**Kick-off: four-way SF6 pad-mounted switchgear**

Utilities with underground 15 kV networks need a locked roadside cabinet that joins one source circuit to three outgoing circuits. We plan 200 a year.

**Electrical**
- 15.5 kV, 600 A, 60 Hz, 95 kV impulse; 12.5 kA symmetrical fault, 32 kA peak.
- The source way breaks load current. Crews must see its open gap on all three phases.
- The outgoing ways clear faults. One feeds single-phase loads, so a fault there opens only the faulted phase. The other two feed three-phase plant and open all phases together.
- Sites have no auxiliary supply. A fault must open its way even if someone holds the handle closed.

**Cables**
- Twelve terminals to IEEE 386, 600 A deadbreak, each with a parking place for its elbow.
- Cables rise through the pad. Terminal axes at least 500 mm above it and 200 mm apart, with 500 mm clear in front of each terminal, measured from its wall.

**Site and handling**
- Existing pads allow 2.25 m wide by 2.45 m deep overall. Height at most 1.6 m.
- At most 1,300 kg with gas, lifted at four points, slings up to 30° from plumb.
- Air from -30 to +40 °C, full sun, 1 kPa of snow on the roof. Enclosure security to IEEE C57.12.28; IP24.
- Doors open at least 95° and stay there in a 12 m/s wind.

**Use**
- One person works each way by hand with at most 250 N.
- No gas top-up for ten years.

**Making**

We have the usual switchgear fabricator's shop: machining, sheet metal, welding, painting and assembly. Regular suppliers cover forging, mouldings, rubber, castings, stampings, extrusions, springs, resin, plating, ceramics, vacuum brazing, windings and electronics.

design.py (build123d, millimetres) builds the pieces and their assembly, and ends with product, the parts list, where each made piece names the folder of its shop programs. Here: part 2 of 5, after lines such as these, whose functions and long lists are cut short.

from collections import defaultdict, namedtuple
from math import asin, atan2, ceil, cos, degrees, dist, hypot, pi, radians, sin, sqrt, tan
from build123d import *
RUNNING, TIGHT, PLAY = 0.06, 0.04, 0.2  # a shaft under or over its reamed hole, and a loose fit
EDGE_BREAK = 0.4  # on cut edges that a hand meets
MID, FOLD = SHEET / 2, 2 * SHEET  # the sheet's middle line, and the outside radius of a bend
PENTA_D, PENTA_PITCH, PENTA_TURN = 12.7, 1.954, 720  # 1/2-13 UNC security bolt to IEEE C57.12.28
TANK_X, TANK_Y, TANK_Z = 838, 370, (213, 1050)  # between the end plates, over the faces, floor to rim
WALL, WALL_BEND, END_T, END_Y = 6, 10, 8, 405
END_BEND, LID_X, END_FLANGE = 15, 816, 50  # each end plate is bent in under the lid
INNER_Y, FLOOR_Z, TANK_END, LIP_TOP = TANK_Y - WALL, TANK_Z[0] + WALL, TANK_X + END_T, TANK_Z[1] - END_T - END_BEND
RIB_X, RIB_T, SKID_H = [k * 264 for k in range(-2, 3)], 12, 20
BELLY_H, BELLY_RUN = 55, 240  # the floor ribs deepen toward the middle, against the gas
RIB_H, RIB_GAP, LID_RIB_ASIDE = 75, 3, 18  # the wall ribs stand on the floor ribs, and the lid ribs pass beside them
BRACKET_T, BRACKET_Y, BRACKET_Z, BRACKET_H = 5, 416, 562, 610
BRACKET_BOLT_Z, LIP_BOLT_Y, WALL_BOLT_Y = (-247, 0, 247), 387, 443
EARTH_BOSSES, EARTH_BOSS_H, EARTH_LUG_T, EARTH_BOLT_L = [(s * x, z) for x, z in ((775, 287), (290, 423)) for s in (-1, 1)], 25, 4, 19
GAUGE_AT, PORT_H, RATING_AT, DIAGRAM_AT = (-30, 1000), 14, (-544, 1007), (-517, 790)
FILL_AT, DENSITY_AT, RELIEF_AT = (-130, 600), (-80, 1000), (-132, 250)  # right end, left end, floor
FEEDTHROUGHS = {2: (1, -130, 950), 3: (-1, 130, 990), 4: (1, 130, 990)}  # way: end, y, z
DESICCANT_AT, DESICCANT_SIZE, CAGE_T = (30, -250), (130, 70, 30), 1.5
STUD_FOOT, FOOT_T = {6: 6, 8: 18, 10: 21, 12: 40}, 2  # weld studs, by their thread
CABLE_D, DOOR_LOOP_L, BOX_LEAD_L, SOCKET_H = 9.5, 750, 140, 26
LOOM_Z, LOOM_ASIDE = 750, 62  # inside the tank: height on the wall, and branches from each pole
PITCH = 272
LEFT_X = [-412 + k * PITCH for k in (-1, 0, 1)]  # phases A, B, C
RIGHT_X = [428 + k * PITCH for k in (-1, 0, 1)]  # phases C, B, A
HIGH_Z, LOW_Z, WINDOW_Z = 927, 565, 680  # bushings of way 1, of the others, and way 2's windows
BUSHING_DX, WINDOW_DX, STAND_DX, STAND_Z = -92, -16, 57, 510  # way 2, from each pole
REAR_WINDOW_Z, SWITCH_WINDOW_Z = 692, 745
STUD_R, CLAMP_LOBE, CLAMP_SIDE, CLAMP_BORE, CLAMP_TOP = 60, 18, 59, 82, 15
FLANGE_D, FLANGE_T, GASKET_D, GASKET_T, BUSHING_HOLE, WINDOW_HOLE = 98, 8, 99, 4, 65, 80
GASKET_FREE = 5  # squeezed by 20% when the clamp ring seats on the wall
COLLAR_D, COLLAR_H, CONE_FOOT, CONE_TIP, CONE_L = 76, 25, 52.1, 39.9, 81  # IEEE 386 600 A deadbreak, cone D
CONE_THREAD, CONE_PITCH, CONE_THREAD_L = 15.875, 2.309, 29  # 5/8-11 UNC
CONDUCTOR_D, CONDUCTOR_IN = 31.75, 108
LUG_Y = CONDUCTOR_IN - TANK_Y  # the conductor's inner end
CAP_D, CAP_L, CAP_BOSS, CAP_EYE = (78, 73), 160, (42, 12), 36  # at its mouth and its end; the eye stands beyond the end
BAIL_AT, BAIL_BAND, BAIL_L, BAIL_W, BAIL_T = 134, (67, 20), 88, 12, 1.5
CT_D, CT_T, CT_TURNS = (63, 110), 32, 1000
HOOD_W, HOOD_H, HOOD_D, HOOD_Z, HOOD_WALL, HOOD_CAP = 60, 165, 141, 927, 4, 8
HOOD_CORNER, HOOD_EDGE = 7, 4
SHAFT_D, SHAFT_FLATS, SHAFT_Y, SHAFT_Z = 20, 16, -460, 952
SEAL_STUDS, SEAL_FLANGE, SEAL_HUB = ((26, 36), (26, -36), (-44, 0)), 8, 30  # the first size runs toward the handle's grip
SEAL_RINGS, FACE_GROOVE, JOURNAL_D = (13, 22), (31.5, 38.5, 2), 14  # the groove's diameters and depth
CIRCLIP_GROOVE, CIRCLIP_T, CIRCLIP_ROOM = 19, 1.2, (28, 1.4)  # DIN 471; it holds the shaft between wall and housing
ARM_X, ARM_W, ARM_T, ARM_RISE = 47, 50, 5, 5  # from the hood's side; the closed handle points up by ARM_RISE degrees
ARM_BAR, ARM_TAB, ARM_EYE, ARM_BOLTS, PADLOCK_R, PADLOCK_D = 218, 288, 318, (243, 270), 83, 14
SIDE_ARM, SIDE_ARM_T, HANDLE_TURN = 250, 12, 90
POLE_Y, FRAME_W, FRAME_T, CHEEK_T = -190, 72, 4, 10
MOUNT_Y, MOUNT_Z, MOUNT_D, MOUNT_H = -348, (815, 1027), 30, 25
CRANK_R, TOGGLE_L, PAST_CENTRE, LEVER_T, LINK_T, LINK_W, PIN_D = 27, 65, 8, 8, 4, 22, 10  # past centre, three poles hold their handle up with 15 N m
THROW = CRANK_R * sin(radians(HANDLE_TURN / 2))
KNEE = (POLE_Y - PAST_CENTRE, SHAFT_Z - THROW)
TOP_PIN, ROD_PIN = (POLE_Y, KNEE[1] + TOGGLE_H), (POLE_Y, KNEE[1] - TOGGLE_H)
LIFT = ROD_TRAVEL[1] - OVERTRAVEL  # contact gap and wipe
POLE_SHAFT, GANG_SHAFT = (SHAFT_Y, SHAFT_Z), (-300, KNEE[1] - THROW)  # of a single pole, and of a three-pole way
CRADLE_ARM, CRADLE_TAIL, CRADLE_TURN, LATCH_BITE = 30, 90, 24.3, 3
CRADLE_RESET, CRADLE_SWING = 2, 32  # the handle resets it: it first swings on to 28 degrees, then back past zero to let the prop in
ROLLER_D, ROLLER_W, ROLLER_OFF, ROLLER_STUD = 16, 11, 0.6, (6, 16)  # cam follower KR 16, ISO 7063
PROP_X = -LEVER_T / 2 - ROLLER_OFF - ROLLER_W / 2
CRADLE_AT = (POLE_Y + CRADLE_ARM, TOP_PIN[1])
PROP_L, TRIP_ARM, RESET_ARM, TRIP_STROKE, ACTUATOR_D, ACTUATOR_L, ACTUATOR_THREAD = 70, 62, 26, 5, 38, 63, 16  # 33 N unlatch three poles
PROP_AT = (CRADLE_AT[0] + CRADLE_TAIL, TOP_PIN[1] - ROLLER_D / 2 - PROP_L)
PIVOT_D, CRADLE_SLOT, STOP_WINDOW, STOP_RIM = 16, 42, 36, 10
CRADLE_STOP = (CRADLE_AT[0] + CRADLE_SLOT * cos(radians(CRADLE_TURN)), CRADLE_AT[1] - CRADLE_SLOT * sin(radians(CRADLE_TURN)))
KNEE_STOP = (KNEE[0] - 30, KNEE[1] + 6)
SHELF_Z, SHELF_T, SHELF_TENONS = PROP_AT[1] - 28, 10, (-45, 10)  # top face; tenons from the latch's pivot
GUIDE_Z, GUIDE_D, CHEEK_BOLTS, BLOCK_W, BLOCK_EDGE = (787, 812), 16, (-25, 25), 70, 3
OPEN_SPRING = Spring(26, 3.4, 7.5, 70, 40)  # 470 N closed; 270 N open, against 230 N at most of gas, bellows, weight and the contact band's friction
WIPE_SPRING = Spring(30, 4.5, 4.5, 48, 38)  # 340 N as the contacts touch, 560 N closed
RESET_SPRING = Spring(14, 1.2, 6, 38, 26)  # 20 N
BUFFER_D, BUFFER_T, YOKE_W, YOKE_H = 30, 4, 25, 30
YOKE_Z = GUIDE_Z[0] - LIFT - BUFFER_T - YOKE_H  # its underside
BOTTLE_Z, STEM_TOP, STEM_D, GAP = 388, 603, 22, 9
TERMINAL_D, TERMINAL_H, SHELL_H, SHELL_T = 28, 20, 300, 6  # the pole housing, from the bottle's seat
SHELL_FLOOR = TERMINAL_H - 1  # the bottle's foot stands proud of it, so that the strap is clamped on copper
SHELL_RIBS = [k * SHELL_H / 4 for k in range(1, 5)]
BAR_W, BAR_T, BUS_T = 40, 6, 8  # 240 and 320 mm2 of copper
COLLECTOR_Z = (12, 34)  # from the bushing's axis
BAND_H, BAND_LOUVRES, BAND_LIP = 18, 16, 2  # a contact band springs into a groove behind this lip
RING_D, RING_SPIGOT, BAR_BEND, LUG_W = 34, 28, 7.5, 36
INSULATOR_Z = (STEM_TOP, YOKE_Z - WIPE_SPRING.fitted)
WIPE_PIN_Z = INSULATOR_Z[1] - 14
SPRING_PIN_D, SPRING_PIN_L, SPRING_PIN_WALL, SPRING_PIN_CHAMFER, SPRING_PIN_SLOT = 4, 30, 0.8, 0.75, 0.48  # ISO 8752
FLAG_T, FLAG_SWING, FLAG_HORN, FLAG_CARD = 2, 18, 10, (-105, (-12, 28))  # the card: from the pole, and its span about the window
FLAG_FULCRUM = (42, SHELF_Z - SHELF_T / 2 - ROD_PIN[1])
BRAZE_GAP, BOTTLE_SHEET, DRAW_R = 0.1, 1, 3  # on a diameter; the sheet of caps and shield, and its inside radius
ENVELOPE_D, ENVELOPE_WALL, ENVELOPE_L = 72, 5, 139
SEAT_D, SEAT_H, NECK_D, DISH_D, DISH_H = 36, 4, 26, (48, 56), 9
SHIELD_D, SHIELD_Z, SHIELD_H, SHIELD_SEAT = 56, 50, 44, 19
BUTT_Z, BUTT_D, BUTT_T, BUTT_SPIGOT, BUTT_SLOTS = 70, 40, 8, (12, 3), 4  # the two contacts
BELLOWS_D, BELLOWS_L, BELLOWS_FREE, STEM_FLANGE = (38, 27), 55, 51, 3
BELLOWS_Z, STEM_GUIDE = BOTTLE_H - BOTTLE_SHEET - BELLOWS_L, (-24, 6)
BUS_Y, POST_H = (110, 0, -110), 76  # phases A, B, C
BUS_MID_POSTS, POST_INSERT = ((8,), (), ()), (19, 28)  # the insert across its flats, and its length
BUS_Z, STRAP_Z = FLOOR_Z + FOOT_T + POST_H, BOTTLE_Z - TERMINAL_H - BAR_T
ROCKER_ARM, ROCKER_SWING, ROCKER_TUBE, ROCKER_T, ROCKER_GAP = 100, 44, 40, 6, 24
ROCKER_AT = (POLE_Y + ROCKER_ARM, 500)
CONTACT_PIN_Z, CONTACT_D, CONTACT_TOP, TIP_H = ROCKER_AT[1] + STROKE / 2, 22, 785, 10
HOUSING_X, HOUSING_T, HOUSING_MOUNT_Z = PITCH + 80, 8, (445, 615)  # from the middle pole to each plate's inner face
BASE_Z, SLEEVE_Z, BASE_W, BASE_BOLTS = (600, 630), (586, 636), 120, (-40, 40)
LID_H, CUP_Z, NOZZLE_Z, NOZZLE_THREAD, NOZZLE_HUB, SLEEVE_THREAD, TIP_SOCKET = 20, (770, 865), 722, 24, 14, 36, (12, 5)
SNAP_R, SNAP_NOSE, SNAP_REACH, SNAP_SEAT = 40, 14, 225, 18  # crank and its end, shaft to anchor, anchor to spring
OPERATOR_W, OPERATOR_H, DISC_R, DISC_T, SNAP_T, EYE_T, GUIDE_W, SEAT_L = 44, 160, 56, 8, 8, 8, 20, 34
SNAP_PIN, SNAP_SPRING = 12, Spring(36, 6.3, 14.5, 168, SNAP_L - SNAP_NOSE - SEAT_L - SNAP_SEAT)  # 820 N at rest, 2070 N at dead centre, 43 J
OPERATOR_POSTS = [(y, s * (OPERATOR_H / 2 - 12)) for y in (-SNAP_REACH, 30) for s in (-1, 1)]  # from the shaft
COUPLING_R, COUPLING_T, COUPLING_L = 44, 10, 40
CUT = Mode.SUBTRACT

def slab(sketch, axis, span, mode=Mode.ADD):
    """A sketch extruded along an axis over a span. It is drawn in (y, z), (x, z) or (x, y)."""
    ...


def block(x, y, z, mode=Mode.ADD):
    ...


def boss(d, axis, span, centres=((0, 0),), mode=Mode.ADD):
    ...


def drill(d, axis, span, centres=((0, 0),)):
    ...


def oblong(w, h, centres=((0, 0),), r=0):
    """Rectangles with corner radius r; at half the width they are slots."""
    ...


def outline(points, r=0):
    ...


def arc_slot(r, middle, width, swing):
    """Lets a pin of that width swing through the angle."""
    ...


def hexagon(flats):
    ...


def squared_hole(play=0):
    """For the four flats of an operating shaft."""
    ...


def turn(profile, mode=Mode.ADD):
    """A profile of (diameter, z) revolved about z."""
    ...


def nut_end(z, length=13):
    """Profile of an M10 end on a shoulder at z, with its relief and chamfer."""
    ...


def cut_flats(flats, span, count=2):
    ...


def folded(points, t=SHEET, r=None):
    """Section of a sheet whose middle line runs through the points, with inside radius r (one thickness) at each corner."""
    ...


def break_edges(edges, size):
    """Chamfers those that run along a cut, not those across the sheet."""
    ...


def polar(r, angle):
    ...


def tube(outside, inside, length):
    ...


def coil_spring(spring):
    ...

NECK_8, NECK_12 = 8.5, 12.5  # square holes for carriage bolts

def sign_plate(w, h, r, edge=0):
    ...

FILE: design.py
def make_shaft_circlip():
    with BuildPart() as ring:
        boss(23.2, "z", (0, CIRCLIP_T), [(0, 0.5)])
        block((-5.8, 5.8), (-13.5, -6), (0, CIRCLIP_T))
        boss(27, "z", (0, CIRCLIP_T), mode=Mode.INTERSECT)
        drill(CIRCLIP_GROOVE, "z", (0, CIRCLIP_T))
        block((-1.8, 1.8), (-14, 0), (0, CIRCLIP_T), CUT)
        drill(2, "z", (0, CIRCLIP_T), [(-3.8, -10.9), (3.8, -10.9)])
    return ring.part


def make_o_ring(bore, cord):
    with BuildPart() as ring:
        Torus((bore + cord) / 2, cord / 2)
    return ring.part


# ---------------------------------------------------------------- Tank

PORT_THREAD, PORT_PITCH = 13.16, 1.337  # G1/4
LARGE_THREAD, FINE_PITCH, PORT_RECESS = 30, 1.5, 1.5  # each fitting's shoulder presses an O-ring into the recess


def round_rim():
    """The top corners of a face follow the bends of the end plates."""
    slab(oblong(2 * TANK_END, 2 * TANK_Z[1], r=END_BEND + END_T), "y", (-TANK_Y, TANK_Y), Mode.INTERSECT)


def make_tank_front():
    """The front face and the floor, in one bend. The origin is under the tank's middle, at the pad."""
    face = (-TANK_Y, -INNER_Y)
    with BuildPart() as plate:
        slab(folded([(WALL / 2 - TANK_Y, TANK_Z[1]), (WALL / 2 - TANK_Y, FLOOR_Z - WALL / 2), (INNER_Y, FLOOR_Z - WALL / 2)], WALL, WALL_BEND), "x", (-TANK_X, TANK_X))
        round_rim()
        drill(BUSHING_HOLE, "y", face, [(x, HIGH_Z) for x in LEFT_X] + [(x + BUSHING_DX, LOW_Z) for x in RIGHT_X])
        drill(WINDOW_HOLE, "y", face, [(x + WINDOW_DX, WINDOW_Z) for x in RIGHT_X])
        slab(oblong(44, 110, [(x, SHAFT_Z - 10) for x in RIGHT_X], 6), "y", face, CUT)  # the drive links pass into the hoods
        drill(8, "y", face, [GAUGE_AT])
        drill(28, "z", (TANK_Z[0], FLOOR_Z), [RELIEF_AT])
    return plate.part


def make_tank_back(edge=EDGE_BREAK):
    with BuildPart() as plate:
        block((-TANK_X, TANK_X), (0, WALL), TANK_Z)
        round_rim()
        drill(BUSHING_HOLE, "y", (0, WALL), [(x, LOW_Z) for x in LEFT_X + RIGHT_X])
        drill(WINDOW_HOLE, "y", (0, WALL), [(LEFT_X[1], REAR_WINDOW_Z), (RIGHT_X[1], REAR_WINDOW_Z)])
        break_edges(plate.edges().group_by(Axis.Z)[0].group_by(Axis.Y)[-1], edge)  # the others lie in welds
    return plate.part


def end_plate(end):
    """It runs down to the pad as a leg, past both faces as a lip for the brackets, and in under the lid."""
    span, mid = (0, END_T), END_T / 2
    with BuildPart() as plate:
        slab(folded([(mid, 0), (mid, TANK_Z[1] - mid), (mid - end * (END_FLANGE - mid), TANK_Z[1] - mid)], END_T, END_BEND), "y", (-INNER_Y, INNER_Y))
        block(span, (-END_Y, END_Y), (0, LIP_TOP))
        slab(oblong(NECK_12, NECK_12, [(s * LIP_BOLT_Y, BRACKET_Z + z) for s in (-1, 1) for z in BRACKET_BOLT_Z]), "x", span, CUT)
        slab(oblong(14, 70, [(s * (LIP_BOLT_Y - 2), LIP_TOP - 52) for s in (-1, 1)], 7), "x", span, CUT)  # for the sling's shackles
        drill(SHAFT_D + 0.5, "x", span, [(-GANG_SHAFT[0], GANG_SHAFT[1])])
        drill(28, "x", span, [(y, z) for e, y, z in FEEDTHROUGHS.values() if e == end])
        drill(8, "x", span, [FILL_AT if end > 0 else DENSITY_AT])
        if end < 0:
            drill(SHAFT_D + 0.5, "x", span, [ROCKER_AT])
            drill(WINDOW_HOLE, "x", span, [(POLE_Y, SWITCH_WINDOW_Z)])
    return plate.part


def make_end_plate_left():
    return end_plate(-1)


def make_end_plate_right():
    return end_plate(1)


def make_tank_lid():
    with BuildPart() as lid:
        slab(oblong(2 * LID_X, 2 * (TANK_Y + WALL), r=3), "z", (0, WALL))
    return lid.part


def flat_rib(length):
    with BuildPart() as bar:
        block((-RIB_T / 2, RIB_T / 2), (-length / 2, length / 2), (-RIB_H, 0))
    return bar.part


def make_floor_rib(edge=EDGE_BREAK):
    half = [(INNER_Y, 0), (INNER_Y, -SKID_H), (INNER_Y - BELLY_RUN, -BELLY_H)]
    with BuildPart() as rib:
        slab(outline(half + [(-y, z) for y, z in reversed(half)]), "x", (-RIB_T / 2, RIB_T / 2))
        break_edges(rib.edges().filter_by(Plane.YZ) - rib.edges().group_by(Axis.Z)[-1], edge)
    return rib.part


def make_wall_rib():
    """About the corner of wall and floor."""
    span, top, snipe, notch = (-RIB_T / 2, RIB_T / 2), TANK_Z[1] - FLOOR_Z - RIB_GAP, WALL_BEND + 2, SHAFT_D + 8
    with BuildPart() as rib:
        slab(outline([(0, snipe), (snipe, 0), (RIB_H, 0), (RIB_H, top), (0, top)]), "x", span)
        drill(20, "x", span, [(0, LOOM_Z - FLOOR_Z)])  # for the control wires
        slab(oblong(2 * notch, notch, [(INNER_Y + GANG_SHAFT[0] + notch / 2, GANG_SHAFT[1] - FLOOR_Z)], notch / 2), "x", span, CUT)  # for a three-pole way's shaft
    return rib.part


END_RIB_Z = (FLOOR_Z + 10, LIP_TOP - RIB_GAP)


def make_end_rib():
    return flat_rib(END_RIB_Z[1] - END_RIB_Z[0])


def make_lid_rib():
    return flat_rib(2 * (INNER_Y - RIB_GAP))


def make_mount_block():
    """Welded inside the wall; a frame plate bolts to each end. About the bolts' axis."""
    wall = -INNER_Y - MOUNT_Y
    with BuildPart() as mount:
        block((-FRAME_W / 2, FRAME_W / 2), (wall, wall + MOUNT_D), (-MOUNT_H / 2, MOUNT_H / 2))
        for s in (-1, 1):
            drill(8, "x", (s * FRAME_W / 2, s * (FRAME_W / 2 - 22)))
    return mount.part


def make_shaft_hood():
    """Box section on the tank's face, in which a pole's crank swings."""
    span, shaft = (HOOD_CAP - HOOD_D, 0), [(SHAFT_Y + TANK_Y, SHAFT_Z - HOOD_Z)]
    with BuildPart() as hood:
        slab(oblong(HOOD_W, HOOD_H, r=HOOD_CORNER), "y", span)
        slab(oblong(HOOD_W - 2 * HOOD_WALL, HOOD_H - 2 * HOOD_WALL, r=HOOD_CORNER - HOOD_WALL), "y", span, CUT)
        drill(SHAFT_D + 0.5, "x", (-HOOD_W / 2, HOOD_W / 2), shaft)
    return hood.part


def make_hood_cap():
    with BuildPart() as cap:
        slab(oblong(HOOD_W, HOOD_H, r=HOOD_CORNER), "y", (-HOOD_CAP, 0))
        fillet(cap.faces().sort_by(Axis.Y)[0].edges(), HOOD_EDGE)
    return cap.part


def make_blind_bearing():
    with BuildPart() as plug:
        turn([(0, 4), (24, 4), (26, 3), (26, 0), (SHAFT_D + 0.3, 0), (SHAFT_D + 0.3, -14), (JOURNAL_D, -14), (JOURNAL_D, -1), (0, -1)])
    return plug.part


def make_parking_stand():
    """Takes the foot of an IEEE 386 stand-off bushing."""
    with BuildPart() as stand:
        slab(folded([(MID - 40, 0), (MID - 40, MID - 17), (40 - MID, MID - 17), (40 - MID, 0)]), "z", (-40, 40))
        drill(54, "y", (-17, -10), [(0, 2)])
        slab(outline([(-27, 2), (27, 2), (27, 26), (33, 40), (-33, 40), (-27, 26)]), "y", (-17, -10), CUT)
    return stand.part


def make_earth_boss():
    return tube(30, PENTA_D, EARTH_BOSS_H)  # 1/2-13 UNC


def gas_boss(outside, bore, recess):
    with BuildPart() as port:
        boss(outside, "z", (0, PORT_H))
        drill(bore, "z", (0, PORT_H))
        drill(recess, "z", (PORT_H - PORT_RECESS, PORT_H))
    return port.part


def make_gas_port():
    return gas_boss(28, PORT_THREAD, 18.5)


def make_large_port():
    return gas_boss(48, LARGE_THREAD, 35.5)


def make_gas_gauge():
    with BuildPart() as gauge:
        turn([(0, -11), (PORT_THREAD, -11), (PORT_THREAD, 8), (68, 8), (68, 26), (73, 26), (73, 33), (70, 35), (64, 35), (64, 31), (0, 31)])
        slab(hexagon(22), "z", (0, 8))
        slab(outline([(5, 1), (1, 5), (-20, -18)]), "z", (31, 32))  # pointer
        with BuildSketch(Plane.XY.offset(31)):
            with PolarLocations(27, 11, -45, 297):
                Rectangle(5, 1)
        extrude(amount=-0.3, mode=CUT)
    return gauge.part


def make_fill_valve():
    with BuildPart() as valve:
        turn([(0, -11), (PORT_THREAD, -11), (PORT_THREAD, 0), (18, 0), (18, 24), (24, 24), (24, 40), (0, 40)])
        slab(hexagon(22), "z", (0, 10))
    return valve.part


def make_density_switch():
    with BuildPart() as switch:
        turn([(0, -11), (PORT_THREAD, -11), (PORT_THREAD, 8), (38, 8), (38, SOCKET_H), (0, SOCKET_H)])
        slab(hexagon(22), "z", (0, 8))
    return switch.part


def make_feedthrough():
    with BuildPart() as socket:
        turn([(0, -13), (LARGE_THREAD, -13), (LARGE_THREAD, 0), (24, 0), (24, SOCKET_H), (0, SOCKET_H)])
        slab(hexagon(41), "z", (0, 8))
    return socket.part


def make_bursting_disc():
    with BuildPart() as holder:
        boss(LARGE_THREAD, "z", (-13, 0))
        slab(hexagon(41), "z", (0, 14))
        for z in ((-13, 0), (1, 14)):
            drill(22, "z", z)
    return holder.part


def make_desiccant_cage():
    (w, d, h), mid = DESICCANT_SIZE, CAGE_T / 2
    half = [(w / 2 + mid, h + mid), (w / 2 + mid, mid), (w / 2 + 21, mid)]
    with BuildPart() as cage:
        slab(folded([(-x, z) for x, z in reversed(half)] + half, CAGE_T), "y", (2 - d / 2, d / 2 - 2))
        slab(oblong(10, 50, [(22 * k, 0) for k in range(-2, 3)], 5), "z", (h, h + CAGE_T), CUT)
    return cage.part


def make_desiccant_bag():
    with BuildPart() as bag:
        Box(*DESICCANT_SIZE, align=(Align.CENTER, Align.CENTER, Align.MIN))
        fillet(bag.edges(), 10)
    return bag.part


def make_rating_plate():
    return sign_plate(156, 66, 2)


def make_diagram_plate():
    return sign_plate(108, 108, 2)


# ---------------------------------------------------------------- Bushings and windows: z points out of the tank, from its face

CLAMP_STUDS = [polar(STUD_R, 90 + 120 * k) for k in range(3)]
CONE_TOP = COLLAR_H + CONE_L
CONDUCTOR = [(CONDUCTOR_D, -CONDUCTOR_IN), (CONDUCTOR_D, -12), (28, -8), (28, 8), (CONDUCTOR_D, 12), (CONDUCTOR_D, CONE_TOP)]  # waisted to key it in the resin


def clamp_recesses():
    """For the flange, and for the feet of the studs."""
    with BuildPart() as room:
        boss(STUD_FOOT[10] + 3, "z", (0, FOOT_T + 1), CLAMP_STUDS)
        fillet(room.edges().group_by(Axis.Z)[-1], 1)
        boss(GASKET_D + 1, "z", (0, GASKET_T + FLANGE_T))
        fillet(room.edges().group_by(Axis.Z)[-1], 1)
    return room.part


def make_clamp_ring():
    """Three lobes joined by arcs; it presses a bushing's flange or a pane onto the gasket."""
    shift = (STUD_R**2 - (CLAMP_SIDE - CLAMP_LOBE) ** 2) / (2 * (CLAMP_SIDE - CLAMP_LOBE) - STUD_R)  # of the side arcs' centres
    with BuildPart() as ring:
        with BuildSketch() as shape:
            for k in range(3):
                with Locations(polar(shift, 90 + 120 * k)):
                    Circle(shift + CLAMP_SIDE, mode=Mode.INTERSECT if k else Mode.ADD)
            fillet([v for v in shape.vertices() if hypot(v.X, v.Y) > STUD_R + CLAMP_LOBE], CLAMP_LOBE)
        extrude(amount=CLAMP_TOP)
        fillet(ring.faces().sort_by(Axis.Z)[-1].edges(), 3)
        drill(CLAMP_BORE, "z", (0, CLAMP_TOP))
        drill(11, "z", (0, CLAMP_TOP), CLAMP_STUDS)
        add(clamp_recesses(), mode=CUT)
    return ring.part


def make_port_gasket():
    return tube(GASKET_D, CLAMP_BORE, GASKET_FREE)


def make_window_pane():
    return tube(FLANGE_D, 0, FLANGE_T)


def make_bushing():
    shank, top = BUSHING_HOLE - 3, GASKET_T + FLANGE_T
    with BuildPart() as bushing:
        turn([(0, -100), (42, -100), (shank, -42), (shank, GASKET_T), (FLANGE_D, GASKET_T), (FLANGE_D, top), (COLLAR_D, top),
              (COLLAR_D, COLLAR_H), (CONE_FOOT, COLLAR_H), (CONE_TIP, CONE_TOP), (0, CONE_TOP)])
        turn([(0, -CONDUCTOR_IN), *CONDUCTOR, (0, CONE_TOP)], CUT)
    return bushing.part


def make_bushing_conductor():
    with BuildPart() as rod:
        turn([(0, -CONDUCTOR_IN), *CONDUCTOR, (0, CONE_TOP)])
        drill(CONE_THREAD, "z", (CONE_TOP - CONE_THREAD_L, CONE_TOP))
        drill(12, "z", (-CONDUCTOR_IN, 28 - CONDUCTOR_IN))
    return rod.part


def make_insulating_cap():
    """From the bushing's shoulder."""
    (mouth, end), (neck, rise), (band, wide), eye = CAP_D, CAP_BOSS, BAIL_BAND, [(0, CAP_L + CAP_EYE)]
    with BuildPart() as cap:
        turn([(0, 0), (mouth, 0), (end, CAP_L), (0, CAP_L)])
        fillet(cap.edges().sort_by(Axis.Z)[-1], 6)
        turn([(band, BAIL_AT - wide / 2), (mouth, BAIL_AT - wide / 2), (mouth, BAIL_AT + wide / 2), (band, BAIL_AT + wide / 2)], CUT)
        turn([(0, CAP_L), (neck, CAP_L), (neck, CAP_L + rise), (0, CAP_L + 2 * rise)])
        with BuildSketch(mode=Mode.PRIVATE) as lug:
            Trapezoid(neck - 2, CAP_EYE, 78, align=(Align.CENTER, Align.MAX))
            Circle(15)
        slab(Pos(eye[0]) * lug.sketch, "y", (-4.5, 4.5))
        drill(15, "y", (-4.5, 4.5), eye)  # for the hot stick
        slab(outline([(-30, 75), (-46, 100), (-46, 120), (-30, 120)], 3), "x", (-5, 5))
        drill(3, "x", (-5, 5), [(-42, 110)])  # for the earth wire of its jacket
        turn([(0, 0), (CONE_FOOT, 0), (CONE_TIP, CONE_L), (0, CONE_L)], CUT)
        boss(CONE_THREAD, "z", (CONE_L - 22, CONE_L))
    return cap.part


def make_cap_bail():
    (band, wide), ear = BAIL_BAND, CAP_D[0] / 2
    with BuildPart() as bail:
        boss(band + 2 * BAIL_T, "z", (-wide / 2, wide / 2))
        boss(5, "y", (-ear - 4, ear + 4))
        drill(band, "z", (-wide / 2, wide / 2))
        slab(folded([(-6, ear), (12, ear), (BAIL_L, 14), (BAIL_L, -14), (12, -ear), (-6, -ear)], BAIL_T, 3), "z", (-BAIL_W / 2, BAIL_W / 2))
    return bail.part


def ct_ring(inset, mode=Mode.ADD):
    a, b = CT_D[0] + 2 * inset, CT_D[1] - 2 * inset
    turn([(a, inset), (b, inset), (b, CT_T - inset), (a, CT_T - inset)], mode)


def make_ct_core():
    with BuildPart() as core:
        ct_ring(6)
    return core.part


def make_ct_winding():
    with BuildPart() as winding:
        ct_ring(3)
        ct_ring(6, CUT)
        block((3, 8), (CT_D[1] / 2 - 8, CT_D[1] / 2), (8, CT_T - 8), CUT)  # where its start and its finish come out
    return winding.part


def make_ct_casting():
    with BuildPart() as resin:
        ct_ring(0)
        ct_ring(3, CUT)
        drill(6, "y", (CT_D[1] / 2 - 5, CT_D[1] / 2), [(0, CT_T / 2)])  # for the leads
    return resin.part


# ---------------------------------------------------------------- Shafts and handles: z points out along the shaft from the wall it passes, x toward the grip


def seal_housing_body(stock=0):
    with BuildPart() as body:
        slab(outline([(37, 53.5), (-68, 0), (37, -53.5)], 11), "z", (-stock, SEAL_FLANGE))
        turn([(0, SEAL_FLANGE), (42, SEAL_FLANGE), (42, SEAL_HUB - 2), (38, SEAL_HUB), (0, SEAL_HUB)])
        fillet(body.faces().filter_by(Axis.Z).sort_by(Axis.Z)[1].inner_wires()[0].edges(), 1.5)
    return body.part


def make_seal_housing():
    (room, deep), (inner, outer, groove) = CIRCLIP_ROOM, FACE_GROOVE
    with BuildPart() as housing:
        add(seal_housing_body())
        turn([(0, 0), (room, 0), (room, deep), (SHAFT_D + 2, deep), (SHAFT_D, deep + 1 / tan(radians(30))), (SHAFT_D, SEAL_HUB), (0, SEAL_HUB)], CUT)  # with the O-rings' lead-in
        turn([(inner, 0), (outer, 0), (outer, groove), (inner, groove)], CUT)
        drill(9, "z", (0, SEAL_FLANGE), SEAL_STUDS)
        drill(STUD_FOOT[8] + 1, "z", (0, FOOT_T + 0.5), SEAL_STUDS)
    return housing.part


SWITCH_INSIDE = TANK_END + LEFT_X[1] - HOUSING_X  # from the tank's end to the inside of the switch's drive plate
DISC_INSIDE = SWITCH_INSIDE - HOUSING_T - OPERATOR_W + 1
HANDLE_FLATS = {shaft: (ARM_X, ARM_X + t - PLAY) for shaft, t in (("Pole shaft", ARM_T), ("Switch shaft", SIDE_ARM_T), ("Gang shaft", SIDE_ARM_T))}
INNER_FLATS = {"Pole shaft": (15 - HOOD_W, 1.5 * LEVER_T + 2 * PLAY - HOOD_W / 2), "Switch shaft": (-DISC_INSIDE - DISC_T, PLAY / 2 - DISC_INSIDE),
               "Gang shaft": (-TANK_END - LEFT_X[1] - FRAME_W / 2 - FRAME_T - 4, RIGHT_X[1] + 20 - TANK_END)}


def handle_shaft(name, journal=0):
    """Ground bar, squared for the handle and for what it turns; a journal may reach further in."""
    d, flats, top = SHAFT_D - RUNNING, INNER_FLATS[name], HANDLE_FLATS[name][1]
    tip = [(0, -journal), (JOURNAL_D - 2, -journal), (JOURNAL_D - RUNNING, 1 - journal), (JOURNAL_D - RUNNING, flats[0])] if journal else [(0, flats[0])]
    with BuildPart() as shaft:
        turn([*tip, (d - 1, flats[0]), (d, flats[0] + 1), (d, top - 1), (d - 1, top), *nut_end(top)])
        for floor, z, width in [(16, z, 3.4) for z in SEAL_RINGS] + [(CIRCLIP_GROOVE, CIRCLIP_ROOM[1] / 2, CIRCLIP_T + 0.1)]:
            turn([(floor, z - width / 2), (SHAFT_D, z - width / 2), (SHAFT_D, z + width / 2), (floor, z + width / 2)], CUT)
        for span in (flats, HANDLE_FLATS[name]):
            cut_flats(SHAFT_FLATS - RUNNING, span, 4)
    return shaft.part


def make_pole_shaft():
    return handle_shaft("Pole shaft", HOOD_W - 2)


def make_gang_shaft():
    return handle_shaft("Gang shaft")


def make_switch_shaft():
    return handle_shaft("Switch shaft", SWITCH_INSIDE + COUPLING_T - 2)


def handle_root():
    """The hole for the shaft and the keyhole for a padlock."""
    span = (0, ARM_T)
    slab(squared_hole(PLAY), "z", span, CUT)
    slab(oblong(10, 20, [(PADLOCK_R, 3)], 5), "z", span, CUT)
    drill(PADLOCK_D, "z", span, [(PADLOCK_R, 12)])


def straight_arm(eye, t):
    slab(oblong(eye + ARM_W, ARM_W, [(eye / 2, 0)], ARM_W / 2), "z", (0, t))
    drill(26, "z", (0, t), [(eye, 0)])  # for the hot stick


def make_middle_handle():
    with BuildPart() as arm:
        straight_arm(ARM_EYE, ARM_T)
        handle_root()
        drill(9, "z", (0, ARM_T), [(x, 0) for x in ARM_BOLTS])
    return arm.part


def make_side_handle():
    span = (0, SIDE_ARM_T)
    with BuildPart() as arm:
        straight_arm(SIDE_ARM, SIDE_ARM_T)
        slab(squared_hole(PLAY), "z", span, CUT)
        drill(PADLOCK_D, "z", span, [(PADLOCK_R, 0)])
    return arm.part


def cranked_handle(way):
    """An outer pole's arm, which reaches over to lie against the middle one."""
    mid, tab = ARM_T / 2, way * (PITCH - ARM_T)
    with BuildPart() as arm:
        slab(folded([(0, mid), (ARM_BAR, mid), (ARM_BAR, tab + mid), (ARM_TAB, tab + mid)], ARM_T, 8), "y", (-ARM_W / 2, ARM_W / 2))
        boss(ARM_W, "z", (0, ARM_T))
        handle_root()
        slab(oblong(NECK_8, 34, [(x, 0) for x in ARM_BOLTS]), "z", (tab, tab + ARM_T), CUT)  # the poles are timed in these slots
    return arm.part


def make_left_handle():
    return cranked_handle(1)


def make_right_handle():
    return cranked_handle(-1)


def make_padlock_plate():
    span = (-2, 2)
    with BuildPart() as plate:
        slab(outline([(12, -48), (70, -48), (93, -24), (93, 26), (30, 95), (-6, 95), (-6, 66), (12, 44)], 5), "z", span)
        drill(44, "z", span)
        drill(9, "z", span, SEAL_STUDS[:2])
        drill(12, "z", span, [polar(PADLOCK_R, end - ARM_RISE) for end in (0, HANDLE_TURN)])
    return plate.part


# ---------------------------------------------------------------- Vacuum interrupter pole: x across the frame, y into the tank

GUIDE_BOLTS = [(y, sum(GUIDE_Z) / 2) for y in CHEEK_BOLTS]
LEVER = (-LEVER_T / 2, LEVER_T / 2)
CRANK_FLATS = -HANDLE_TURN / 2 - ARM_RISE  # degrees from the crank's pin
PIN_SEAT = PIN_D - RUNNING - TIGHT
SHORT_GRIP = LEVER_T + 2 * LINK_T + 3 * PLAY
LONG_GRIP = LEVER_T + 4 * LINK_T + 6 * PLAY + FLAG_T


def make_frame_plate():
    """About the pole's axis, at the foot of the guide block."""
    def own(points):
        return [(y - POLE_Y, z - GUIDE_Z[0]) for y, z in points]

    front, back, top, span = 3 - INNER_Y, PROP_AT[0] + 40, MOUNT_Z[1] + 14, (0, FRAME_T)
    with BuildPart() as plate:
        slab(outline(own([(front, GUIDE_Z[0]), (POLE_Y + 45, GUIDE_Z[0]), (back, SHELF_Z - 25), (back, PROP_AT[1] + 20), (CRADLE_AT[0] + 20, top), (front, top)]), 8), "x", span)
        slab(oblong(70, 56, own([(-275, 862)]), 12), "x", span, CUT)
        drill(40, "x", span, own([(KNEE[0] + 14, KNEE[1]), ROD_PIN]))  # to reach the toggle's pins
        drill(9, "x", span, own([(MOUNT_Y, z) for z in MOUNT_Z] + [(POLE_Y + y, z) for y, z in GUIDE_BOLTS]))
        drill(PIN_D, "x", span, own([CRADLE_AT, PROP_AT, KNEE_STOP, CRADLE_STOP]))
        drill(SHAFT_D + PLAY, "x", span, own([GANG_SHAFT]))
        slab(oblong(20 + PLAY, SHELF_T + PLAY, own([(PROP_AT[0] + y, SHELF_Z - SHELF_T / 2) for y in SHELF_TENONS])), "x", span, CUT)
    return plate.part


def make_pole_housing():
    """A ribbed half shell that hangs the bottle from the frame; its cheeks are forked for the yoke. About the bottle's seat."""
    inner, top = FRAME_W / 2 + FRAME_T, GUIDE_Z[1] + 2 - BOTTLE_Z
    outer, fork = inner + CHEEK_T, top - (YOKE_Z - 4 - BOTTLE_Z)
    with BuildPart() as room:
        boss(2 * inner, "z", (0, top))
        block((-inner, inner), (-outer, 0), (0, top))
        fillet(room.faces().sort_by(Axis.Z)[0].edges(), 4)
        block((-inner, inner), (0, outer), (SHELL_H, top))
    with BuildPart() as housing:
        boss(2 * (inner + SHELL_T), "z", (0, SHELL_H))
        for span in [(-SHELL_FLOOR, 0), *((z - SHELL_T, z) for z in SHELL_RIBS)]:
            boss(2 * outer, "z", span)
        split(bisect_by=Plane.XZ, keep=Keep.BOTTOM)
        slab(oblong(BLOCK_W, top + SHELL_FLOOR, [(0, (top - SHELL_FLOOR) / 2)], 6), "x", (-outer, outer))
        add(room.part, mode=CUT)
        drill(TERMINAL_D + 2 * PLAY, "z", (-SHELL_FLOOR, 0))
        slab(oblong(YOKE_W + 3, 2 * fork, [(0, top)], 3), "x", (-outer, outer), CUT)
        drill(9, "x", (-outer, outer), [(y, z - BOTTLE_Z) for y, z in GUIDE_BOLTS])
    return housing.part


def make_guide_block():
    height = GUIDE_Z[1] - GUIDE_Z[0]
    with BuildPart() as guide:
        slab(oblong(BLOCK_W, height, [(0, height / 2)], BLOCK_EDGE), "x", (-FRAME_W / 2, FRAME_W / 2))
        drill(GUIDE_D, "z", (0, height))
        for s in (-1, 1):
            drill(8, "x", (s * FRAME_W / 2, s * (FRAME_W / 2 - 22)), [(y, height / 2) for y in CHEEK_BOLTS])
    return guide.part


def make_current_collector(bushing_x=0):
    """Bolted to the bushing; it carries the ring round the bottle's stem. The origin is on that stem, level with the bushing."""
    lug, top = (LUG_Y - POLE_Y, LUG_Y - POLE_Y + BAR_T), COLLECTOR_Z[1]
    with BuildPart() as bar:
        slab(folded([(sum(lug) / 2, -LUG_W / 2), (sum(lug) / 2, top - BAR_T / 2), (0, top - BAR_T / 2)], BAR_T, BAR_BEND), "x", (-BAR_W / 2, BAR_W / 2))
        boss(BAR_W, "z", (top - BAR_T, top))
        if bushing_x:
            slab(oblong(LUG_W + abs(bushing_x), LUG_W, [(bushing_x / 2, 0)], LUG_W / 2), "y", lug)
        drill(RING_SPIGOT, "z", (top - BAR_T, top))
        drill(13, "y", lug, [(bushing_x, 0)])
    return bar.part


def make_offset_collector():
    return make_current_collector(BUSHING_DX)


def make_collector_ring():
    """The bottle's stem slides in its contact band."""
    (low, high), spigot = COLLECTOR_Z, RING_SPIGOT - PLAY
    with BuildPart() as ring:
        turn([(0, low), (RING_D - 3, low), (RING_D, low + 1.5), (RING_D, high - BAR_T), (spigot, high - BAR_T), (spigot, high), (0, high)])
        drill(STEM_D + 0.5, "z", COLLECTOR_Z)
        drill(STEM_D + 2, "z", (high - BAND_LIP - BAND_H, high - BAND_LIP))
    return ring.part


def make_drive_insulator():
    length = INSULATOR_Z[1] - INSULATOR_Z[0]
    with BuildPart() as rod:
        boss(36, "z", (0, length))
        for z in (30, 46, 62):  # grooves lengthen the creepage
            turn([(24, z), (36, z - 2), (36, z + 8), (24, z + 6)], CUT)
        drill(10, "z", (0, 22))
        drill(10, "z", (length - 32, length))
        drill(SPRING_PIN_D, "y", (-18, 18), [(0, WIPE_PIN_Z - INSULATOR_Z[0])])
    return rod.part


def make_wipe_pin():
    with BuildPart() as pin:
        with Locations((0, 0, -SPRING_PIN_L / 2)):
            Cylinder(SPRING_PIN_D / 2, SPRING_PIN_L)
            chamfer(pin.edges().filter_by(GeomType.CIRCLE), SPRING_PIN_CHAMFER, 0.5 * SPRING_PIN_WALL)
            Cylinder(SPRING_PIN_D / 2 - SPRING_PIN_WALL, SPRING_PIN_L, mode=Mode.SUBTRACT)
        with Locations((0, -SPRING_PIN_D / 2, -SPRING_PIN_L / 2)):
            Box(SPRING_PIN_SLOT, SPRING_PIN_D, SPRING_PIN_L, mode=Mode.SUBTRACT)
    return pin.part


ROD_SEAT, ROD_SHOULDER, ROD_TAIL, ROD_SLOT = (z - ROD_PIN[1] for z in (GUIDE_Z[1] + OPEN_SPRING.fitted, YOKE_Z + YOKE_H, YOKE_Z, WIPE_PIN_Z))
ROD_HEAD, ROD_FLANGE = LEVER_T + 2 * (LINK_T + PLAY), 5


def make_push_rod():
    """About its pin. The slot in its tail lets it run on after the contacts touch."""
    d, seat, free = GUIDE_D - RUNNING, OPEN_SPRING.outside, LIFT + 2.5
    with BuildPart() as rod:
        turn([(0, ROD_SLOT - 13), (9.9, ROD_SLOT - 13), (9.9, ROD_TAIL), (12, ROD_TAIL + 1), (12, ROD_SHOULDER - 5), (9.6, ROD_SHOULDER - 3.5), (9.6, ROD_SHOULDER),
              (d, ROD_SHOULDER), (d, ROD_SEAT), (seat, ROD_SEAT), (seat, 12), (0, 12)])  # M12 for the collar or yoke
        for s in (-1, 1):
            block((s * ROD_HEAD / 2, s * seat), (-seat, seat), (ROD_SEAT + ROD_FLANGE, 12), CUT)
        drill(PIN_D, "x", (-seat, seat))
        slab(oblong(SPRING_PIN_D + 0.1, SPRING_PIN_D + free, [(0, ROD_SLOT + free / 2 - (LIFT - GAP))], 2), "y", (-5, 5), CUT)
    return rod.part


def make_stop_collar():
    return tube(32, 12, YOKE_H)


def make_yoke():
    """Carries the three push rods of a three-pole way."""
    with BuildPart() as yoke:
        slab(oblong(2 * PITCH + 36, YOKE_W), "z", (0, YOKE_H))
        drill(12, "z", (0, YOKE_H), [(k * PITCH, 0) for k in (-1, 0, 1)])
    return yoke.part


def make_buffer():
    return tube(BUFFER_D, GUIDE_D, BUFFER_T)

def make_opening_spring():
    return coil_spring(OPEN_SPRING)


def make_contact_spring():
    return coil_spring(WIPE_SPRING)


def make_latch_spring():
    return coil_spring(RESET_SPRING)


def link(length, t, hole=PIN_D):
    """From its first hole along y."""
    with BuildPart() as bar:
        slab(oblong(length + LINK_W, LINK_W, [(length / 2, 0)], LINK_W / 2), "x", (-t / 2, t / 2))
        drill(hole, "x", (-t / 2, t / 2), [(0, 0), (length, 0)])
    return bar.part


def make_upper_toggle_link():
    return link(TOGGLE_L, LINK_T)


def make_lower_toggle_link():
    """Both pins are pressed into it, as into the outer plates of a chain."""
    return link(TOGGLE_L, LINK_T, PIN_SEAT)


def drive_link(shaft):
    """The ends of its window meet a bar in the frame, and so stop the handle both ways."""
    near, far = (dist(KNEE_STOP, (shaft[0] - s * THROW, KNEE[1])) + s * (PIVOT_D + PLAY) / 2 for s in (-1, 1))
    with BuildSketch() as window:
        Circle(far)
        Circle(near, mode=CUT)
        Rectangle(2 * far, STOP_WINDOW, align=(Align.MIN, Align.CENTER), mode=Mode.INTERSECT)
        fillet(window.vertices(), 5)
    with BuildPart() as bar:
        add(link(KNEE[0] - shaft[0] + THROW, LEVER_T))
        slab(oblong(far - near + 3 * STOP_RIM, STOP_WINDOW + 2 * STOP_RIM, [((near + far) / 2, 0)], 1.5 * STOP_RIM), "x", LEVER)
        slab(window.sketch, "x", LEVER, CUT)
        drill(SHAFT_D + 3, "x", LEVER, [(THROW, shaft[1] - KNEE[1])])  # clears the shaft
    return bar.part


def make_long_drive_link():
    return drive_link(POLE_SHAFT)


def make_short_drive_link():
    return drive_link(GANG_SHAFT)


def make_pole_crank():
    """The pin lies along y. Turned over, it serves a three-pole way."""
    with BuildPart() as arm:
        slab(oblong(CRANK_R + LINK_W, LINK_W, [(CRANK_R / 2, 0)], LINK_W / 2), "x", LEVER)
        boss(34, "x", LEVER)
        slab(Rot(Z=CRANK_FLATS) * squared_hole(), "x", LEVER, CUT)
        drill(PIN_D, "x", LEVER, [(CRANK_R, 0)])
    return arm.part


def clevis_pin(grip):
    """Head above z = 0; the groove takes a DIN 6799 clip."""
    d = PIN_D - RUNNING
    with BuildPart() as pin:
        turn([(0, 3), (15, 3), (15, 0), (d, 0), (d, -grip), (8, -grip), (8, -grip - 1.05), (d, -grip - 1.05), (d, -grip - 3), (d - 1, -grip - 3.5), (0, -grip - 3.5)])
    return pin.part


def make_short_pin():
    return clevis_pin(SHORT_GRIP)


def make_long_pin():
    return clevis_pin(LONG_GRIP)


def trunnion(journal, shoulder, end):
    """A bar that is pressed into its lever, with a journal at each end."""
    d, seat = journal - RUNNING, PIVOT_D + TIGHT
    half = [(0, end), (d - 1, end), (d, end - 0.5), (d, shoulder), (seat - 0.8, shoulder), (seat, shoulder - 1.5)]
    with BuildPart() as bar:
        turn(half + [(across, -z) for across, z in reversed(half)])
    return bar.part


def make_pivot_bar():
    return trunnion(PIN_D, FRAME_W / 2 - 0.1, FRAME_W / 2 + FRAME_T + 1)


def make_cradle():
    """Carries the toggle's upper pin; the roller on its tail stands on the trip latch. About its pivot."""
    with BuildPart() as cradle:
        slab(outline([(-CRADLE_ARM, -11), (0, -16), (CRADLE_SLOT - 14, -38), (CRADLE_SLOT + 6, -38), (CRADLE_TAIL, -7),
                      (CRADLE_TAIL, 7), (CRADLE_SLOT, 19), (-CRADLE_ARM, 11)]), "x", LEVER)
        slab(arc_slot(CRADLE_SLOT, CRADLE_SWING / 2 - CRADLE_TURN - CRADLE_RESET, PIVOT_D + PLAY, CRADLE_SWING), "x", LEVER, CUT)  # for the stop bar
        boss(LINK_W, "x", LEVER, [(-CRADLE_ARM, 0), (CRADLE_TAIL, 0)])
        drill(PIN_D, "x", LEVER, [(-CRADLE_ARM, 0)])
        drill(ROLLER_STUD[0], "x", LEVER, [(CRADLE_TAIL, 0)])
        drill(PIVOT_D, "x", LEVER)
    return cradle.part


def make_latch_roller():
    """Its ring runs on needles; ring and stud are drawn as one"""
    (stud, long), ring = ROLLER_STUD, ROLLER_OFF + ROLLER_W
    with BuildPart() as roller:
        boss(stud, "z", (-long, 0))
        boss(12.5, "z", (0, ring + ROLLER_OFF))
        boss(ROLLER_D, "z", (ROLLER_OFF, ring))
        slab(hexagon(4), "z", (ring - 3, ring + ROLLER_OFF), CUT)
    return roller.part


def make_trip_latch(stock=0):
    """A prop under the roller, with an arm for the trip actuator and one for its spring. Its tip is an arc about its pivot, so the load doesn't turn it."""
    hub, under, tongue = 14, -6, 3.5
    with BuildPart() as latch:
        slab(outline([(-8, 0), (10, 0), (6, PROP_L + 1), (-LATCH_BITE, PROP_L + 1)]), "x", LEVER)
        boss(2 * (PROP_L + stock), "x", LEVER, mode=Mode.INTERSECT)
        block(LEVER, (-TRIP_ARM - 7, RESET_ARM + 8), (under, 4))
        boss(2 * hub, "x", LEVER)
        fillet([e for e in latch.edges().filter_by(Axis.X) if e.center().length < hub + 1], 3)
        block(LEVER, (RESET_ARM - tongue, RESET_ARM + tongue), (2 * under, under))  # in the spring
        fillet(latch.edges().filter_by(Axis.X).sort_by_distance((0, RESET_ARM, under))[:2], 0.6)
        drill(PIVOT_D, "x", LEVER)
    return latch.part


def make_trip_shelf():
    """Tenoned into both frame plates. The origin is in its top, under the latch's pivot."""
    span = (-SHELF_T, 0)
    with BuildPart() as shelf:
        block((-FRAME_W / 2, FRAME_W / 2), (-TRIP_ARM - ACTUATOR_D / 2 - 3, RESET_ARM + 12), span)
        slab(oblong(FRAME_W + 2 * FRAME_T, 20, [(0, y) for y in SHELF_TENONS]), "z", span)
        drill(ACTUATOR_THREAD, "z", span, [(PROP_X, -TRIP_ARM)])
        drill(RESET_SPRING.outside + 0.5, "z", (-4, 0), [(PROP_X, RESET_ARM)])
    return shelf.part


def make_trip_actuator():
    with BuildPart() as case:
        turn([(0, -ACTUATOR_L), (ACTUATOR_D, -ACTUATOR_L), (ACTUATOR_D, 0), (ACTUATOR_THREAD, 0), (ACTUATOR_THREAD, SHELF_T),
              (6.1, SHELF_T), (6.1, -20), (14.2, -20), (14.2, -40 - TRIP_STROKE), (0, -40 - TRIP_STROKE)])
    return case.part


def make_trip_plunger():
    top = PROP_AT[1] - 6 - SHELF_Z + SHELF_T
    with BuildPart() as plunger:
        turn([(0, -40 - TRIP_STROKE), (14, -40 - TRIP_STROKE), (14, -20 - TRIP_STROKE), (6, -20 - TRIP_STROKE), (6, top - 1), (4, top), (0, top)])
    return plunger.part


def make_position_flag():
    """A lever on the push rod's pin, forked over the trip shelf. Its card leaves the window when the rod rises, by hand or by a trip. About the pin."""
    span, face, (low, high) = (0, FLAG_T), FLAG_CARD[0], (WINDOW_Z - ROD_PIN[1] + z for z in FLAG_CARD[1])
    horn, fork = (SHELF_T + PLAY + FLAG_HORN) / 2 / cos(radians(FLAG_SWING / 2)), Pos(FLAG_FULCRUM) * Rot(Z=FLAG_SWING / 2)
    with BuildPart() as flag:
        slab(outline([(26, 2), (22, 26), (-5, 8), (-80, -28), (-80, low), (-60, low), (-60, -40), (3, -8)]), "x", span)
        boss(LINK_W, "x", span)
        slab(fork * oblong(26, 2 * horn + FLAG_HORN, [(-13, 0)]), "x", span)
        slab(fork * oblong(28, SHELF_T + 7, r=3), "x", span, CUT)
        boss(FLAG_HORN, "x", span, [(fork * Pos(0, s * horn)).position for s in (-1, 1)])
        slab(folded([(FLAG_T / 2, -70), (FLAG_T / 2, face), (-48, face)], FLAG_T, 3), "z", (low, high))
        drill(PIN_D + PLAY, "x", span)
    return flag.part


# ---------------------------------------------------------------- Vacuum bottle


def make_bottle_envelope():
    """Alumina; its ground ends are metallised for the braze."""
    with BuildPart() as envelope:
        add(tube(ENVELOPE_D, ENVELOPE_D - 2 * ENVELOPE_WALL, ENVELOPE_L))
        chamfer(envelope.edges().filter_by(GeomType.CIRCLE), 0.5)
    return envelope.part


def drawn_shell(hole, *spine):
    """A round pressing on z = 0. The sheet's middle line runs from the hole through the points (diameter, z)."""
    with BuildPart() as shell:
        revolve(Plane.XZ * folded([(d / 2, z) for d, z in [(hole, BOTTLE_SHEET / 2), *spine]], BOTTLE_SHEET, DRAW_R), Axis.Z)
    return shell.part


def make_bottle_cap(hole=NECK_D + BRAZE_GAP, rim=ENVELOPE_D):
    brim = DISH_H - BOTTLE_SHEET / 2
    return drawn_shell(hole, (DISH_D[0], BOTTLE_SHEET / 2), (DISH_D[1], brim), (rim, brim))


def make_arc_shield():
    """Keeps the arc's metal vapour off the envelope."""
    wall = SHIELD_D - BOTTLE_SHEET
    return drawn_shell(SHIELD_SEAT + BRAZE_GAP, (wall, BOTTLE_SHEET / 2), (wall, SHIELD_H))


def make_fixed_stem():
    """Its foot is bonded in the housing's floor with epoxy, and bolted to the cross strap."""
    (spigot, long), back = BUTT_SPIGOT, BUTT_Z - BUTT_T
    with BuildPart() as stem:
        turn([(0, -TERMINAL_H), (TERMINAL_D - 1, -TERMINAL_H), (TERMINAL_D, 1 - TERMINAL_H), (TERMINAL_D, 0), (SEAT_D, 0), (SEAT_D, SEAT_H), (NECK_D, SEAT_H),
              (NECK_D, SHIELD_Z), (SHIELD_SEAT, SHIELD_Z), (SHIELD_SEAT, back), (spigot, back), (spigot, back + long), (0, back + long)])
        drill(10, "z", (-TERMINAL_H, 26 - TERMINAL_H))
    return stem.part


def make_moving_stem():
    """Its flange closes the bellows and screens it from the arc; its M10 end screws into the drive insulator."""
    (spigot, long), back, flange, top = BUTT_SPIGOT, BUTT_Z + BUTT_T, BELLOWS_Z - STEM_FLANGE, STEM_TOP - BOTTLE_Z
    with BuildPart() as stem:
        turn([(0, back - long), (spigot, back - long), (spigot, back), (STEM_D, back), (STEM_D, flange), (BELLOWS_D[0], flange), (BELLOWS_D[0], BELLOWS_Z),
              (STEM_D, BELLOWS_Z), (STEM_D, top - 2), (STEM_D - 2, top), *nut_end(top, 18)])
    return stem.part


def make_vacuum_contact():
    """Its face is at z = 0. The slots bend the current so that its own field drives the arc round the rim."""
    with BuildPart() as contact:
        with BuildSketch() as petals:
            Circle(BUTT_D / 2)
            with PolarLocations(0, BUTT_SLOTS), Locations((12, 11)):
                SlotOverall(24, 2, mode=CUT)
            fillet([v for v in petals.vertices() if hypot(v.X, v.Y) > BUTT_D / 2 - 1 and min(abs(v.X), abs(v.Y)) > 1], 2)
        extrude(amount=-BUTT_T)
        chamfer(contact.faces().sort_by(Axis.Z)[-1].edges(), 0.6)
        drill(14, "z", (-1, 0))  # they touch outside the middle
        drill(BUTT_SPIGOT[0] + BRAZE_GAP, "z", (-BUTT_T, BUTT_SPIGOT[1] + BRAZE_GAP - BUTT_T))
    return contact.part


def make_bellows():
    return tube(*BELLOWS_D, BELLOWS_L)


def make_stem_guide():
    (low, high), bore = STEM_GUIDE, STEM_D + PLAY
    with BuildPart() as guide:
        turn([(bore, low), (NECK_D - 1, low), (NECK_D, low + 1), (NECK_D, 0), (32, 0), (32, high), (bore, high)])
    return guide.part


# ---------------------------------------------------------------- Bus


def copper_bar(holes, t=BAR_T, d=13):
    """Round-ended, along x."""
    with BuildPart() as bar:
        slab(oblong(max(holes) - min(holes) + BAR_W, BAR_W, [((max(holes) + min(holes)) / 2, 0)], BAR_W / 2), "z", (0, t))
        drill(d, "z", (0, t), [(x, 0) for x in holes])
    return bar.part


def bus_posts(phase):
    return [LEFT_X[phase], RIGHT_X[2 - phase], *BUS_MID_POSTS[phase]]


def make_bus_bar_a():
    return copper_bar(bus_posts(0), BUS_T)


def make_bus_bar_b():
    return copper_bar(bus_posts(1), BUS_T)


def make_bus_bar_c():
    return copper_bar(bus_posts(2), BUS_T)


def make_cross_strap():
    """Joins a front pole to the one behind it; it has a hole over each bus bar."""
    with BuildPart() as strap:
        add(copper_bar([POLE_Y, -POLE_Y], d=11))
        drill(13, "z", (0, BAR_T), [(y, 0) for y in BUS_Y])
    return strap.part


def make_bus_riser():
    return tube(32, 13, STRAP_Z - BUS_Z - BUS_T)


def post_insert_blank():
    """Hexagon bar; its flats and its groove key it in the resin."""
    flats, length = POST_INSERT
    with BuildPart() as blank:
        slab(hexagon(flats), "z", (-length, 0))
        turn([(16, -12), (2 * flats, -12), (2 * flats, -18), (16, -18)], CUT)
    return blank.part


def make_post_insert():
    with BuildPart() as insert:
        add(post_insert_blank())
        drill(12, "z", (-22, 0))
    return insert.part


POST_ENDS = [Rot(X=180), Pos(0, 0, POST_H)]


def make_post_insulator():
    with BuildPart() as post:
        turn([(0, 0), (56, 0), (56, 10), (42, 16), (42, 30), (56, 35), (56, 41), (42, 46), (42, 60), (56, 66), (56, POST_H), (0, POST_H)])
        with Locations(*POST_ENDS):
            add(post_insert_blank(), mode=CUT)
    return post.part


# ---------------------------------------------------------------- Puffer switch

SLEEVE = [(SLEEVE_THREAD - 2, -21), (SLEEVE_THREAD, -20), (SLEEVE_THREAD, 0), (44, 0), (44, 18), (38, 22), (38, 28), (44, 32), (44, SLEEVE_Z[1] - SLEEVE_Z[0])]  # from its shoulder
CUP = [(28, 0), (32, 2), (32, 48), (26, 51), (26, 57), (32, 60), (32, CUP_Z[1] - CUP_Z[0])]
CUP_BORE, CUP_DEPTH, LID_NECK, CHAMBER_VENT = CONTACT_D + 1, 36, (50, 52), 12
INSERT_D, INSERT_L = 14, 24
COUPLING_BOLTS = [(0, -COUPLING_R), (0, COUPLING_R)]
BLAST_PORT, BLAST_PORTS = (6, 26), [polar(19, 30 + 60 * k) for k in range(6)]  # diameter and depth
ROCKER_HALF = HOUSING_X - COUPLING_T - 1


def make_switch_end_plate():
    """About the shaft."""
    span, (y, z) = (0, HOUSING_T), ROCKER_AT
    with BuildPart() as plate:
        slab(outline([(3 - INNER_Y - y, -OPERATOR_H / 2), (60, -OPERATOR_H / 2), (60, OPERATOR_H / 2), (-10, BASE_Z[1] + 4 - z), (3 - INNER_Y - y, BASE_Z[1] + 4 - z)], 10), "x", span)
        drill(JOURNAL_D, "x", span)
        drill(9, "x", span, [(MOUNT_Y - y, h - z) for h in HOUSING_MOUNT_Z] + [(u - ROCKER_ARM, sum(BASE_Z) / 2 - z) for u in BASE_BOLTS])
    return plate.part


def make_switch_drive_plate():
    span = (0, HOUSING_T)
    with BuildPart() as plate:
        add(make_switch_end_plate())
        for middle in (90, 270):  # the ends of these slots stop the shaft
            slab(arc_slot(COUPLING_R, middle, 14 + PLAY, ROCKER_SWING), "x", span, CUT)
        drill(8, "x", span, OPERATOR_POSTS)
        drill(SNAP_PIN, "x", span, [(-SNAP_REACH, 0)])
    return plate.part


def make_operator_plate():
    span, front, back = (0, FRAME_T), -SNAP_REACH - 20, 60
    with BuildPart() as plate:
        slab(oblong(back - front, OPERATOR_H, [((front + back) / 2, 0)], 12), "x", span)
        slab(oblong(110, 70, [(-115, 0)], 12), "x", span, CUT)
        drill(SHAFT_D + PLAY, "x", span)
        drill(9, "x", span, OPERATOR_POSTS)
        drill(SNAP_PIN, "x", span, [(-SNAP_REACH, 0)])
    return plate.part
